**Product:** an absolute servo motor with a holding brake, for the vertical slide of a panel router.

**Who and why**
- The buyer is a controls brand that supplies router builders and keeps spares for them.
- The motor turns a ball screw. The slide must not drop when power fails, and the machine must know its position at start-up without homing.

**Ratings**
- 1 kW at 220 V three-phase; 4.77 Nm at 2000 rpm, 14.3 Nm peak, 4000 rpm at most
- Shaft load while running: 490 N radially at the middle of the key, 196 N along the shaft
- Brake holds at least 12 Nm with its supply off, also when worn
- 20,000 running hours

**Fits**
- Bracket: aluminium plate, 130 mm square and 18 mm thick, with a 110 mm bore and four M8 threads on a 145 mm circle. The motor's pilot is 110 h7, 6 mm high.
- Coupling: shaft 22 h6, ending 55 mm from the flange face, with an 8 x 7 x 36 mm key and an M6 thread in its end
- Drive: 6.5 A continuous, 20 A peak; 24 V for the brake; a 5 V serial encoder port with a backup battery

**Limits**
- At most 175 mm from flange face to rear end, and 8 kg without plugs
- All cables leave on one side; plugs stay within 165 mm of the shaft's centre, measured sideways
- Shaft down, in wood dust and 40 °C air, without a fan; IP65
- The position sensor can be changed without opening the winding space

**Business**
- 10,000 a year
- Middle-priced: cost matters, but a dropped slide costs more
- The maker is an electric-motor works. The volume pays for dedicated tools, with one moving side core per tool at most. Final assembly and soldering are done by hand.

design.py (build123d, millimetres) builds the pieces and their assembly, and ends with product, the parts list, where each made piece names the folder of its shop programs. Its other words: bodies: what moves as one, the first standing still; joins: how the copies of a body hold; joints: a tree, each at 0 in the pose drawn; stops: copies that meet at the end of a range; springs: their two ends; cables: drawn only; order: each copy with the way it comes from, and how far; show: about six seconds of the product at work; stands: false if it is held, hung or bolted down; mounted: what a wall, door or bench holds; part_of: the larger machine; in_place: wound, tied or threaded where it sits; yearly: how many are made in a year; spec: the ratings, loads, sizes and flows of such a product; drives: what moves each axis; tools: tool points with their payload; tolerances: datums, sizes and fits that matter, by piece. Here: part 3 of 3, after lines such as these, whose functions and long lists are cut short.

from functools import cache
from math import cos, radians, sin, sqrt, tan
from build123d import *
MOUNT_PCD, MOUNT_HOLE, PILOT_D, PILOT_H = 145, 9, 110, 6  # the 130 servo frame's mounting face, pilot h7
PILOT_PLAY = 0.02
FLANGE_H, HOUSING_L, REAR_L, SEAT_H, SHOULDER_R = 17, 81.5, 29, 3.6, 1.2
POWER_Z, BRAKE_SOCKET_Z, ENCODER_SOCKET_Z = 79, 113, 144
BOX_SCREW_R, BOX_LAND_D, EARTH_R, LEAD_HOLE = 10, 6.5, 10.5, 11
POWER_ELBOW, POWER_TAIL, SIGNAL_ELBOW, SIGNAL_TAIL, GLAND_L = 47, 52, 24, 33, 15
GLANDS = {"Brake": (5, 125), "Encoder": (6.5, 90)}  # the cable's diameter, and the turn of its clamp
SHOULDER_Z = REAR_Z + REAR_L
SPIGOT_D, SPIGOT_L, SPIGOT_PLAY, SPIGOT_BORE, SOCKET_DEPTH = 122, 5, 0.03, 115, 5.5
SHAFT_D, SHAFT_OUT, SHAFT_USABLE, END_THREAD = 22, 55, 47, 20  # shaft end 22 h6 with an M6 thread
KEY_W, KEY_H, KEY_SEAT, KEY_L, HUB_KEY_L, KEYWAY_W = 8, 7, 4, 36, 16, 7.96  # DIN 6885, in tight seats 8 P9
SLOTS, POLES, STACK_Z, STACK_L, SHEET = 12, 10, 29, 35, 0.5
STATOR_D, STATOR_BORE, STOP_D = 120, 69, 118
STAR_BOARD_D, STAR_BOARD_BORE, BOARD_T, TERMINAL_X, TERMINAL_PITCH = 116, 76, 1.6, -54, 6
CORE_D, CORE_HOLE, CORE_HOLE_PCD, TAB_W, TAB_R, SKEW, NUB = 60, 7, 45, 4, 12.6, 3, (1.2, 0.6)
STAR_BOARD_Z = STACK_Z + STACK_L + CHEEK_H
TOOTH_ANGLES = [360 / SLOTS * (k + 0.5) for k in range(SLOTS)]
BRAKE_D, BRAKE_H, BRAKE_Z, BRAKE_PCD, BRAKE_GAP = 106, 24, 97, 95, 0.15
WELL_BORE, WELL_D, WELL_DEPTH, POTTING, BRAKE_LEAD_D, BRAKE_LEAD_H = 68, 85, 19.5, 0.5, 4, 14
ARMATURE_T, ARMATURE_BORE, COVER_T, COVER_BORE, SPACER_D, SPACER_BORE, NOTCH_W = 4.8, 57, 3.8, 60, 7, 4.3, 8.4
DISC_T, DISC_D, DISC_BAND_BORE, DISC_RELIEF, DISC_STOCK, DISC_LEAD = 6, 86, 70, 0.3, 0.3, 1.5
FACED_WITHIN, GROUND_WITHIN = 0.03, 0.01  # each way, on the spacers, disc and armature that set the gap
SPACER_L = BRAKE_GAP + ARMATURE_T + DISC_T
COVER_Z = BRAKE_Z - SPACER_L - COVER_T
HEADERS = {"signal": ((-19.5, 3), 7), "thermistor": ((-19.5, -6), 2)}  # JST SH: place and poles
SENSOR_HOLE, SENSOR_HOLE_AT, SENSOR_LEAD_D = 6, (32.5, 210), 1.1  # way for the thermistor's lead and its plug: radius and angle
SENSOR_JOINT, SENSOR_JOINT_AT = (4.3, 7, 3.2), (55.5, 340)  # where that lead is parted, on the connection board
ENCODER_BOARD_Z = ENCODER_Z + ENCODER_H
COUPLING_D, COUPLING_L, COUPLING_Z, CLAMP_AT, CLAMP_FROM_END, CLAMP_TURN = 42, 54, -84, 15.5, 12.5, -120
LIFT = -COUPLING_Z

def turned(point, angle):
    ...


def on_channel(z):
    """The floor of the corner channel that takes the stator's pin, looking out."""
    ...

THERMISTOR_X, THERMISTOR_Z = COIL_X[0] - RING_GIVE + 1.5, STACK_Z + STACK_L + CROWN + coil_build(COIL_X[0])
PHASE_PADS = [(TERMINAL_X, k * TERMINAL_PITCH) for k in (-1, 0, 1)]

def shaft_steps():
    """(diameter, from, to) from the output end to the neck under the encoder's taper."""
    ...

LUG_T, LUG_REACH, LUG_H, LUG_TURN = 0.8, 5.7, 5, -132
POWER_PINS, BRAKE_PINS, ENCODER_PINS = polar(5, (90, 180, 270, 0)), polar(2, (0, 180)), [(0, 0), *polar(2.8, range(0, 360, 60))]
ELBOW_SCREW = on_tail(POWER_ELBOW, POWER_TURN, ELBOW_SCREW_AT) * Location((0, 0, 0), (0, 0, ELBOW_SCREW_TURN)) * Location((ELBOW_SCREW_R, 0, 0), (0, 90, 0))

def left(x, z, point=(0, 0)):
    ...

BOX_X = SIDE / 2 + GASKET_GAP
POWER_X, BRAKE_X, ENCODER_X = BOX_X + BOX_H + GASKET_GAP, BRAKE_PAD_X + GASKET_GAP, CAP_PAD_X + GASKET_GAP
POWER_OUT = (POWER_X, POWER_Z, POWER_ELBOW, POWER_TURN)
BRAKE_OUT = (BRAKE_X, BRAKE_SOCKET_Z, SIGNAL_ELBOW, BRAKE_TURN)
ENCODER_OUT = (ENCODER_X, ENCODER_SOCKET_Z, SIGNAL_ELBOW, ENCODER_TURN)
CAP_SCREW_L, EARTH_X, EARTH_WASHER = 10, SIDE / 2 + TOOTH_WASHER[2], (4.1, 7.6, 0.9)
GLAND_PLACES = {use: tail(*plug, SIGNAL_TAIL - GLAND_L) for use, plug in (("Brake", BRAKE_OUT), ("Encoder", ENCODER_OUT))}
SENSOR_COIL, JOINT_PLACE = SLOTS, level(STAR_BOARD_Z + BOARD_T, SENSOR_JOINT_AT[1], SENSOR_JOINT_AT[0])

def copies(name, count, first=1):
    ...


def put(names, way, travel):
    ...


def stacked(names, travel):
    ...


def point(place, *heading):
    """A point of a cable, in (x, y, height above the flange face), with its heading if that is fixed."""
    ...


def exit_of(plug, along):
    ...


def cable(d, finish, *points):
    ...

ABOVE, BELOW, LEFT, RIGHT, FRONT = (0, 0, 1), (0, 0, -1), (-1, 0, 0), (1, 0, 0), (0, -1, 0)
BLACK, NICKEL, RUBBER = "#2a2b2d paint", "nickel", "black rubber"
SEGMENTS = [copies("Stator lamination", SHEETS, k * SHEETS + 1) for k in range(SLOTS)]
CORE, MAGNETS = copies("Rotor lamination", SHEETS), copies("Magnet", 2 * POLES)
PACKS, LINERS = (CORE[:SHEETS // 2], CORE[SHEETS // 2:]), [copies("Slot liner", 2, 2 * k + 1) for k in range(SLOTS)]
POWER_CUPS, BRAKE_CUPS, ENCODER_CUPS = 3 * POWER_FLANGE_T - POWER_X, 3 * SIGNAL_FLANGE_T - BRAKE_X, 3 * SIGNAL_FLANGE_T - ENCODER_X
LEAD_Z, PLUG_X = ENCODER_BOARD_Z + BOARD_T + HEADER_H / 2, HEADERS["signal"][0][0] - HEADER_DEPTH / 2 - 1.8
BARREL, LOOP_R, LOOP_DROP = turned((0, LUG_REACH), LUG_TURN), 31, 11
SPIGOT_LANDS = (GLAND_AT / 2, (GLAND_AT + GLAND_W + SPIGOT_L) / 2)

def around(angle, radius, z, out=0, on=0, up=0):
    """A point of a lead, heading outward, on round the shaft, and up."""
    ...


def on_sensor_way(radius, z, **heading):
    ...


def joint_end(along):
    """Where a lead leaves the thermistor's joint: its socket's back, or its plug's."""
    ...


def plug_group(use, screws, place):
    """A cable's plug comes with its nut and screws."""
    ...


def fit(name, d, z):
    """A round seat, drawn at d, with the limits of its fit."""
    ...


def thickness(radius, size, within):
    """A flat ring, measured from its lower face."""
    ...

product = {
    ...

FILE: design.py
    # The drive stands in the router's cabinet; its stop circuit brakes the shaft, drops the 24 V and then cuts the phases.
    # 3 x 220 V, 5.6 A, 18 A peak: breaker, drive with its overcurrent trip, power plug pins 2 to 4, three 1 mm2 leads, connection board, coils in star.
    # Earth: pin 1, which is bonded to the socket's shell, lead, lug, toothed washer, housing; the box's bare lands and the bare joint faces carry it on.
    # 24 V, 0.95 A: a 2 A fuse, the drive's brake relay and varistor, brake plug, two leads, brake coil.
    # 5 V, 0.15 A, a 3.6 V battery pair that is drawn on only without the 5 V, and RS-485: the drive's encoder port, encoder plug, seven-core lead, encoder board.
    # The winding thermistor is read by the encoder board. Its lead parts at a plug on the stator. The rear half is laid in silicone in the rear housing before
    # the brake goes in; its free end, in a stiff glass sleeve, lies a third of a turn along the wall, and reaches its socket with the rear end lifted 70 mm.
    # The phase, earth and brake leads are soldered to their sockets and sleeved while the motor is open; their 40 mm to spare are drawn back inside.
    # They are drawn without it, and each many-core lead is one line
    "cables": [
        cable(GLANDS["Encoder"][0], "#4f9a45 plastic", exit_of(ENCODER_OUT, SIGNAL_TAIL), point((-68, -56, 143)), point((-74, -81, 137)), point((-96, -87, 130)), point((-128, -77, 120)),
              point((-176, -53, 105)), point((-216, -22, 94)), point((-243, 19, 85)), point((-254, 62, 82)), point((-254, 100, 81)), point((-243, 142, 80))),
        cable(GLANDS["Brake"][0], RUBBER, exit_of(BRAKE_OUT, SIGNAL_TAIL), point((-90, -44, 84)), point((-88, -51, 70)), point((-95, -46, 54)), point((-108, -30, 33)),
              point((-123, -7, 11)), point((-136, 18, -10)), point((-144, 48, -26))),
        cable(11, RUBBER, exit_of(POWER_OUT, POWER_TAIL), point((-130, 70, 18)), point((-125, 115, 6))),

        *[cable(2, colour, point((x, y, STAR_BOARD_Z + BOARD_T), ABOVE), point((-STATOR_D / 2, y * 0.4, POWER_Z + 1), LEFT), point((-BOX_X - 1, y * 0.4, POWER_Z + 1), LEFT),
                point((POWER_CUPS, pin[0], POWER_Z - pin[1]), LEFT))
          for (x, y), pin, colour in zip(PHASE_PADS, POWER_PINS[1:], ("red plastic", "white plastic", "blue plastic"))],
        cable(2, "#9bc53d plastic", point((POWER_CUPS, 0, POWER_Z - POWER_PINS[0][1]), RIGHT), point((-EARTH_X - LUG_H, BARREL[0], POWER_Z - EARTH_R - BARREL[1]), RIGHT)),
        *[cable(1.3, colour, point((POTTING - WELL_D / 2, y * 0.35, BRAKE_Z + BRAKE_LEAD_H), LEFT), point((-BRAKE_D / 2, y * 0.35, BRAKE_Z + BRAKE_LEAD_H), LEFT),
                point((BRAKE_CUPS, y, BRAKE_SOCKET_Z), LEFT)) for (y, _), colour in zip(BRAKE_PINS, ("red plastic", "black plastic"))],
        cable(2.6, "grey plastic", point((PLUG_X, HEADERS["signal"][0][1], LEAD_Z), LEFT),  # its loop lets the cap be lifted and unplugged
              *[point((*turned((LOOP_R, 0), angle), LEAD_Z - drop * LOOP_DROP)) for angle, drop in ((158, 0), (130, 0), (102, 0), (86, 0.5), (102, 1), (130, 1), (158, 0.8))],
              point((ENCODER_CUPS, 0, ENCODER_SOCKET_Z), LEFT)),
        cable(SENSOR_LEAD_D, "yellow plastic", point((*turned((THERMISTOR_X, 3), TOOTH_ANGLES[SENSOR_COIL - 1]), THERMISTOR_Z + 0.9), (*turned((0, 1), TOOTH_ANGLES[SENSOR_COIL - 1]), 0)),
              around(0, 47, THERMISTOR_Z + 1, out=1), around(0, 55, THERMISTOR_Z + 0.5, out=1), around(0, 59, STAR_BOARD_Z + 1, up=1),
              around(-5, 58, STAR_BOARD_Z + 5, on=-1), joint_end(SENSOR_JOINT[1] / 2)),
        cable(SENSOR_LEAD_D, "yellow plastic", joint_end(-SENSOR_JOINT[1] / 2 - 2), *[around(angle, 58.5, STAR_BOARD_Z + 4, on=-1) for angle in range(315, 215, -30)],
              on_sensor_way(57, COVER_Z + 3, up=1), on_sensor_way(55.2, BRAKE_Z - 4, up=1), on_sensor_way(55.2, BRAKE_Z + BRAKE_H - 2, up=1), on_sensor_way(51.5, BRAKE_Z + BRAKE_H + 1.5, out=-1),
              on_sensor_way(SENSOR_HOLE_AT[0] + 4, BRAKE_Z + BRAKE_H + 1.5, out=-1), on_sensor_way(SENSOR_HOLE_AT[0], SHOULDER_Z - 1, up=1), on_sensor_way(SENSOR_HOLE_AT[0], SHOULDER_Z + 2, up=1),
              point((-31, -10, ENCODER_BOARD_Z - 3)), point((PLUG_X, HEADERS["thermistor"][0][1], LEAD_Z), RIGHT)),
    ],
    "order": [
        *[{"group": f"segment {k + 1}", "steps": [
            {"put": sheets[:1]}, *stacked(sheets[1:], 5), *[put(liner, (*turned((0, side), TOOTH_ANGLES[k]), 0), 15) for liner, side in zip(LINERS[k], (1, -1))],
            put(f"Tooth insulator-{2 * k + 1}", BELOW, 25), put(f"Tooth insulator-{2 * k + 2}", ABOVE, 25),
            {"put": [f"Coil-{k + 1}"], "in_place": "wound"}]} for k, sheets in enumerate(SEGMENTS)],
        {"group": "stator", "steps": [
            {"put": ["@segment 1"]}, *stacked([f"@segment {k + 1}" for k in range(1, SLOTS)], 65), *stacked(["Thermistor-1", "Connection board-1", "Thermistor joint socket-1"], 10)]},
        {"group": "wound housing", "steps": [
            {"put": ["Housing-1"]}, put("Dowel-1", BELOW, 10), put("Dowel-2", ABOVE, 10), put("Stator pin-1", on_channel(0).z_dir, 15), put("@stator", ABOVE, 90)]},
        *[{"group": f"rotor pack {k + 1}", "steps": [{"put": sheets[:1]}, *stacked(sheets[1:], 5)]} for k, sheets in enumerate(PACKS)],
        {"group": "rotor", "steps": [
            {"put": ["Shaft-1"]}, *stacked(["@rotor pack 1", "@rotor pack 2", "Balance ring-1"], 115), put("Front balance ring-1", BELOW, 90),
            *[put(magnet, (*turned((1, 0), (SKEW / 2 if k < POLES else -SKEW / 2) + k * 360 / POLES), 0), 10) for k, magnet in enumerate(MAGNETS)],
            {"put": ["Magnet band-1"], "in_place": "wound"},
            put("Hub key-1", RIGHT, 10), put("Brake hub-1", ABOVE, 60), put("Circlip-2", ABOVE, 40),
            put(["Rear bearing inner ring-1", "Rear bearing outer ring-1"], ABOVE, 35)]},
        # A splined mandrel in the body's bore centres the disc while the cover plate is screwed down.
        {"group": "brake", "steps": [
            {"put": ["Brake body-1"]}, put("Brake lead grommet-1", LEFT, 15), put("Brake coil-1", BELOW, 20), put(copies("Brake spring", 6), BELOW, 20), put("Brake armature-1", BELOW, 10),
            put(copies("Brake spacer", 3), BELOW, 15), put("Brake disc-1", BELOW, 15), put("Brake cover plate-1", BELOW, 10), put(copies("Spacer screw", 3), BELOW, 25)]},
        {"group": "rear end", "steps": [
            {"put": ["Rear housing-1"]}, put("O-ring-2", BELOW, 10), put("Thermistor lead grommet-1", ABOVE, 10), put("@brake", BELOW, 35), put(copies("Brake screw", 4), BELOW, 50),
            put("Signal gasket-1", LEFT, 5), put("Brake socket-1", LEFT, 15), put(copies("Signal socket screw", 4), LEFT, 15)]},
        {"group": "encoder", "steps": [
            {"put": ["Encoder body-1"]}, put(["Encoder bearing inner ring-1", "Encoder bearing outer ring-1"], ABOVE, 20), put("Encoder wave washer-1", ABOVE, 20),
            put(["Encoder bearing inner ring-2", "Encoder bearing outer ring-2"], ABOVE, 20),
            *stacked(["Encoder hub-1", "Code disc-1", "Turn magnet-1", "Encoder board-1"], 20), put(["Signal header-1", "Thermistor header-1"], ABOVE, 5),
            put("Encoder cover-1", ABOVE, 15), put(copies("Board screw", 3), ABOVE, 15), put("Spring mount-1", BELOW, 10), put(copies("Leaf screw", 2), BELOW, 10)]},
        {"group": "cap", "steps": [
            {"put": ["Encoder cap-1"]}, put("Signal gasket-2", LEFT, 5), put("Encoder socket-1", LEFT, 15), put(copies("Signal socket screw", 4, 5), LEFT, 15)]},
        plug_group("Brake", copies("Gland screw", 2), GLAND_PLACES["Brake"]), plug_group("Encoder", copies("Gland screw", 2, 3), GLAND_PLACES["Encoder"]),
        plug_group("Power", "Elbow screw-1", left(POWER_X, POWER_Z) * ELBOW_SCREW),
        # The front bearing is shut in on the open flange. The rotor is pressed into it against a sleeve under the inner ring, and the stator comes down over it on a guide.
        {"put": ["Front flange-1"]}, put(copies("Retainer pin", 2), ABOVE, 10), put(["Front bearing inner ring-1", "Front bearing outer ring-1"], ABOVE, 20), put("Bearing retainer-1", ABOVE, 10),
        put(copies("Sealing washer", 4), BELOW, 10), put(copies("Retainer screw", 4), BELOW, 30), put("@rotor", ABOVE, 85), put("Circlip-1", BELOW, 65), put("Shaft seal-1", BELOW, 60),
        put("O-ring-1", ABOVE, 125), put("@wound housing", ABOVE, 130), put(copies("Front screw", 4), BELOW, 35),
        put("Phase lead grommet-1", LEFT, 10), put("Tooth washer-3", LEFT, 5), put("Earth lug-1", LEFT, 5), put("Earth washer-1", LEFT, 10), put("Earth screw-1", LEFT, 15),
        put("Box gasket-1", LEFT, 10), put("Terminal box-1", LEFT, 10), put(copies("Tooth washer", 2), LEFT, 20), put(copies("Box screw", 2), LEFT, 30),
        put("Power gasket-1", LEFT, 5), put("Power socket-1", LEFT, 15), put(copies("Power socket screw", 4), LEFT, 15),
        # The rear end comes down with 24 V on its socket, so that the disc floats, while the shaft is turned slowly.
        put("Wave washer-1", ABOVE, 20), put("Thermistor joint plug-1", (*turned((0, -1), SENSOR_JOINT_AT[1]), 0), 5),
        put("@rear end", ABOVE, 60), put(copies("Rear washer", 4), ABOVE, 5), put(copies("Rear screw", 4), ABOVE, 50),
        put("@encoder", ABOVE, 20), put("Taper screw-1", ABOVE, 30), put("Dust plug-1", ABOVE, 10), put(copies("Post screw", 2), ABOVE, 25), put(["Signal lead plug-1", "Thermistor lead plug-1"], LEFT, 6),
        put("Cap gasket-1", ABOVE, 25), put("@cap", ABOVE, 30), put(copies("Cap screw", 4), ABOVE, 15), put("Label-1", FRONT, 5), put("Output key-1", RIGHT, 10),
        put("Coupling-1", BELOW, 35), put(copies("Clamp screw", 2), (*turned((0, -1), CLAMP_TURN), 0), 30),
        put("Bracket plate-1", BELOW, 90), put(copies("Mounting washer", 4), ABOVE, 5), put(copies("Mounting screw", 4), ABOVE, 35),
        *[put(f"@{use} plug", LEFT, 20) for use in ("Encoder", "Brake", "Power")],
    ],
    "show": [{"move": {"brake": BRAKE_GAP}, "seconds": 0.4}, {"move": {"shaft": 1080}, "seconds": 2.2}, {"move": {"shaft": 900}, "seconds": 0.6},
             {"move": {"shaft": 720}, "seconds": 0.6}, {"move": {"shaft": 0}, "seconds": 1.8}, {"move": {"brake": 0}, "seconds": 0.4}],
    "tolerances": {
        "Shaft": {"features": [fit(name, d, (start + end) / 2) for name, k in (("22 h6", 0), ("25 k5", 1), ("20 k5", 6)) for d, start, end in [shaft_steps()[k]]]},
        "Front flange": {"features": [fit("110 h7", PILOT_D - PILOT_PLAY, -PILOT_H / 2), *[fit("122 g6", SPIGOT_D - SPIGOT_PLAY, FLANGE_H + z) for z in SPIGOT_LANDS]]},
        "Rear housing": {"features": [fit("122 g6", SPIGOT_D - SPIGOT_PLAY, -z) for z in SPIGOT_LANDS]},
        "Housing": {"features": [{"at": [STATOR_D / 2, 0, STACK_Z - FLANGE_H + STACK_L / 2], "size": "H7"}]},
        "Brake spacer": thickness((SPACER_BORE + SPACER_D) / 4, SPACER_L, FACED_WITHIN),
        "Brake disc": thickness((DISC_BAND_BORE + DISC_D) / 4, DISC_T, FACED_WITHIN),
        "Brake armature": thickness(DISC_D / 2, ARMATURE_T, GROUND_WITHIN),
    },
    "stands": False,
    "mounted": ["Bracket plate-1"],
    "part_of": "CNC router",
    "spec": {
        "grams": 7700,  # an estimate: 7 kg for the motor, the rest for bracket plate, coupling and plugs
        "volts": 220, "watts": 1000, "ip": 65,
        "mates": [["Front flange-1", f"PCD {MOUNT_PCD}"], ["Shaft-1", "M6"]],
        "loads": [{"on": "Shaft-1", "newtons": 490, "way": [1, 0, 0], "at": [0, 0, LIFT - SHAFT_OUT + KEY_L / 2]},
                  {"on": "Shaft-1", "newtons": 196, "way": [0, 0, -1], "at": [0, 0, LIFT - SHAFT_OUT]},
                  {"joint": "shaft", "newton_metres": 14.3}],
    },
}
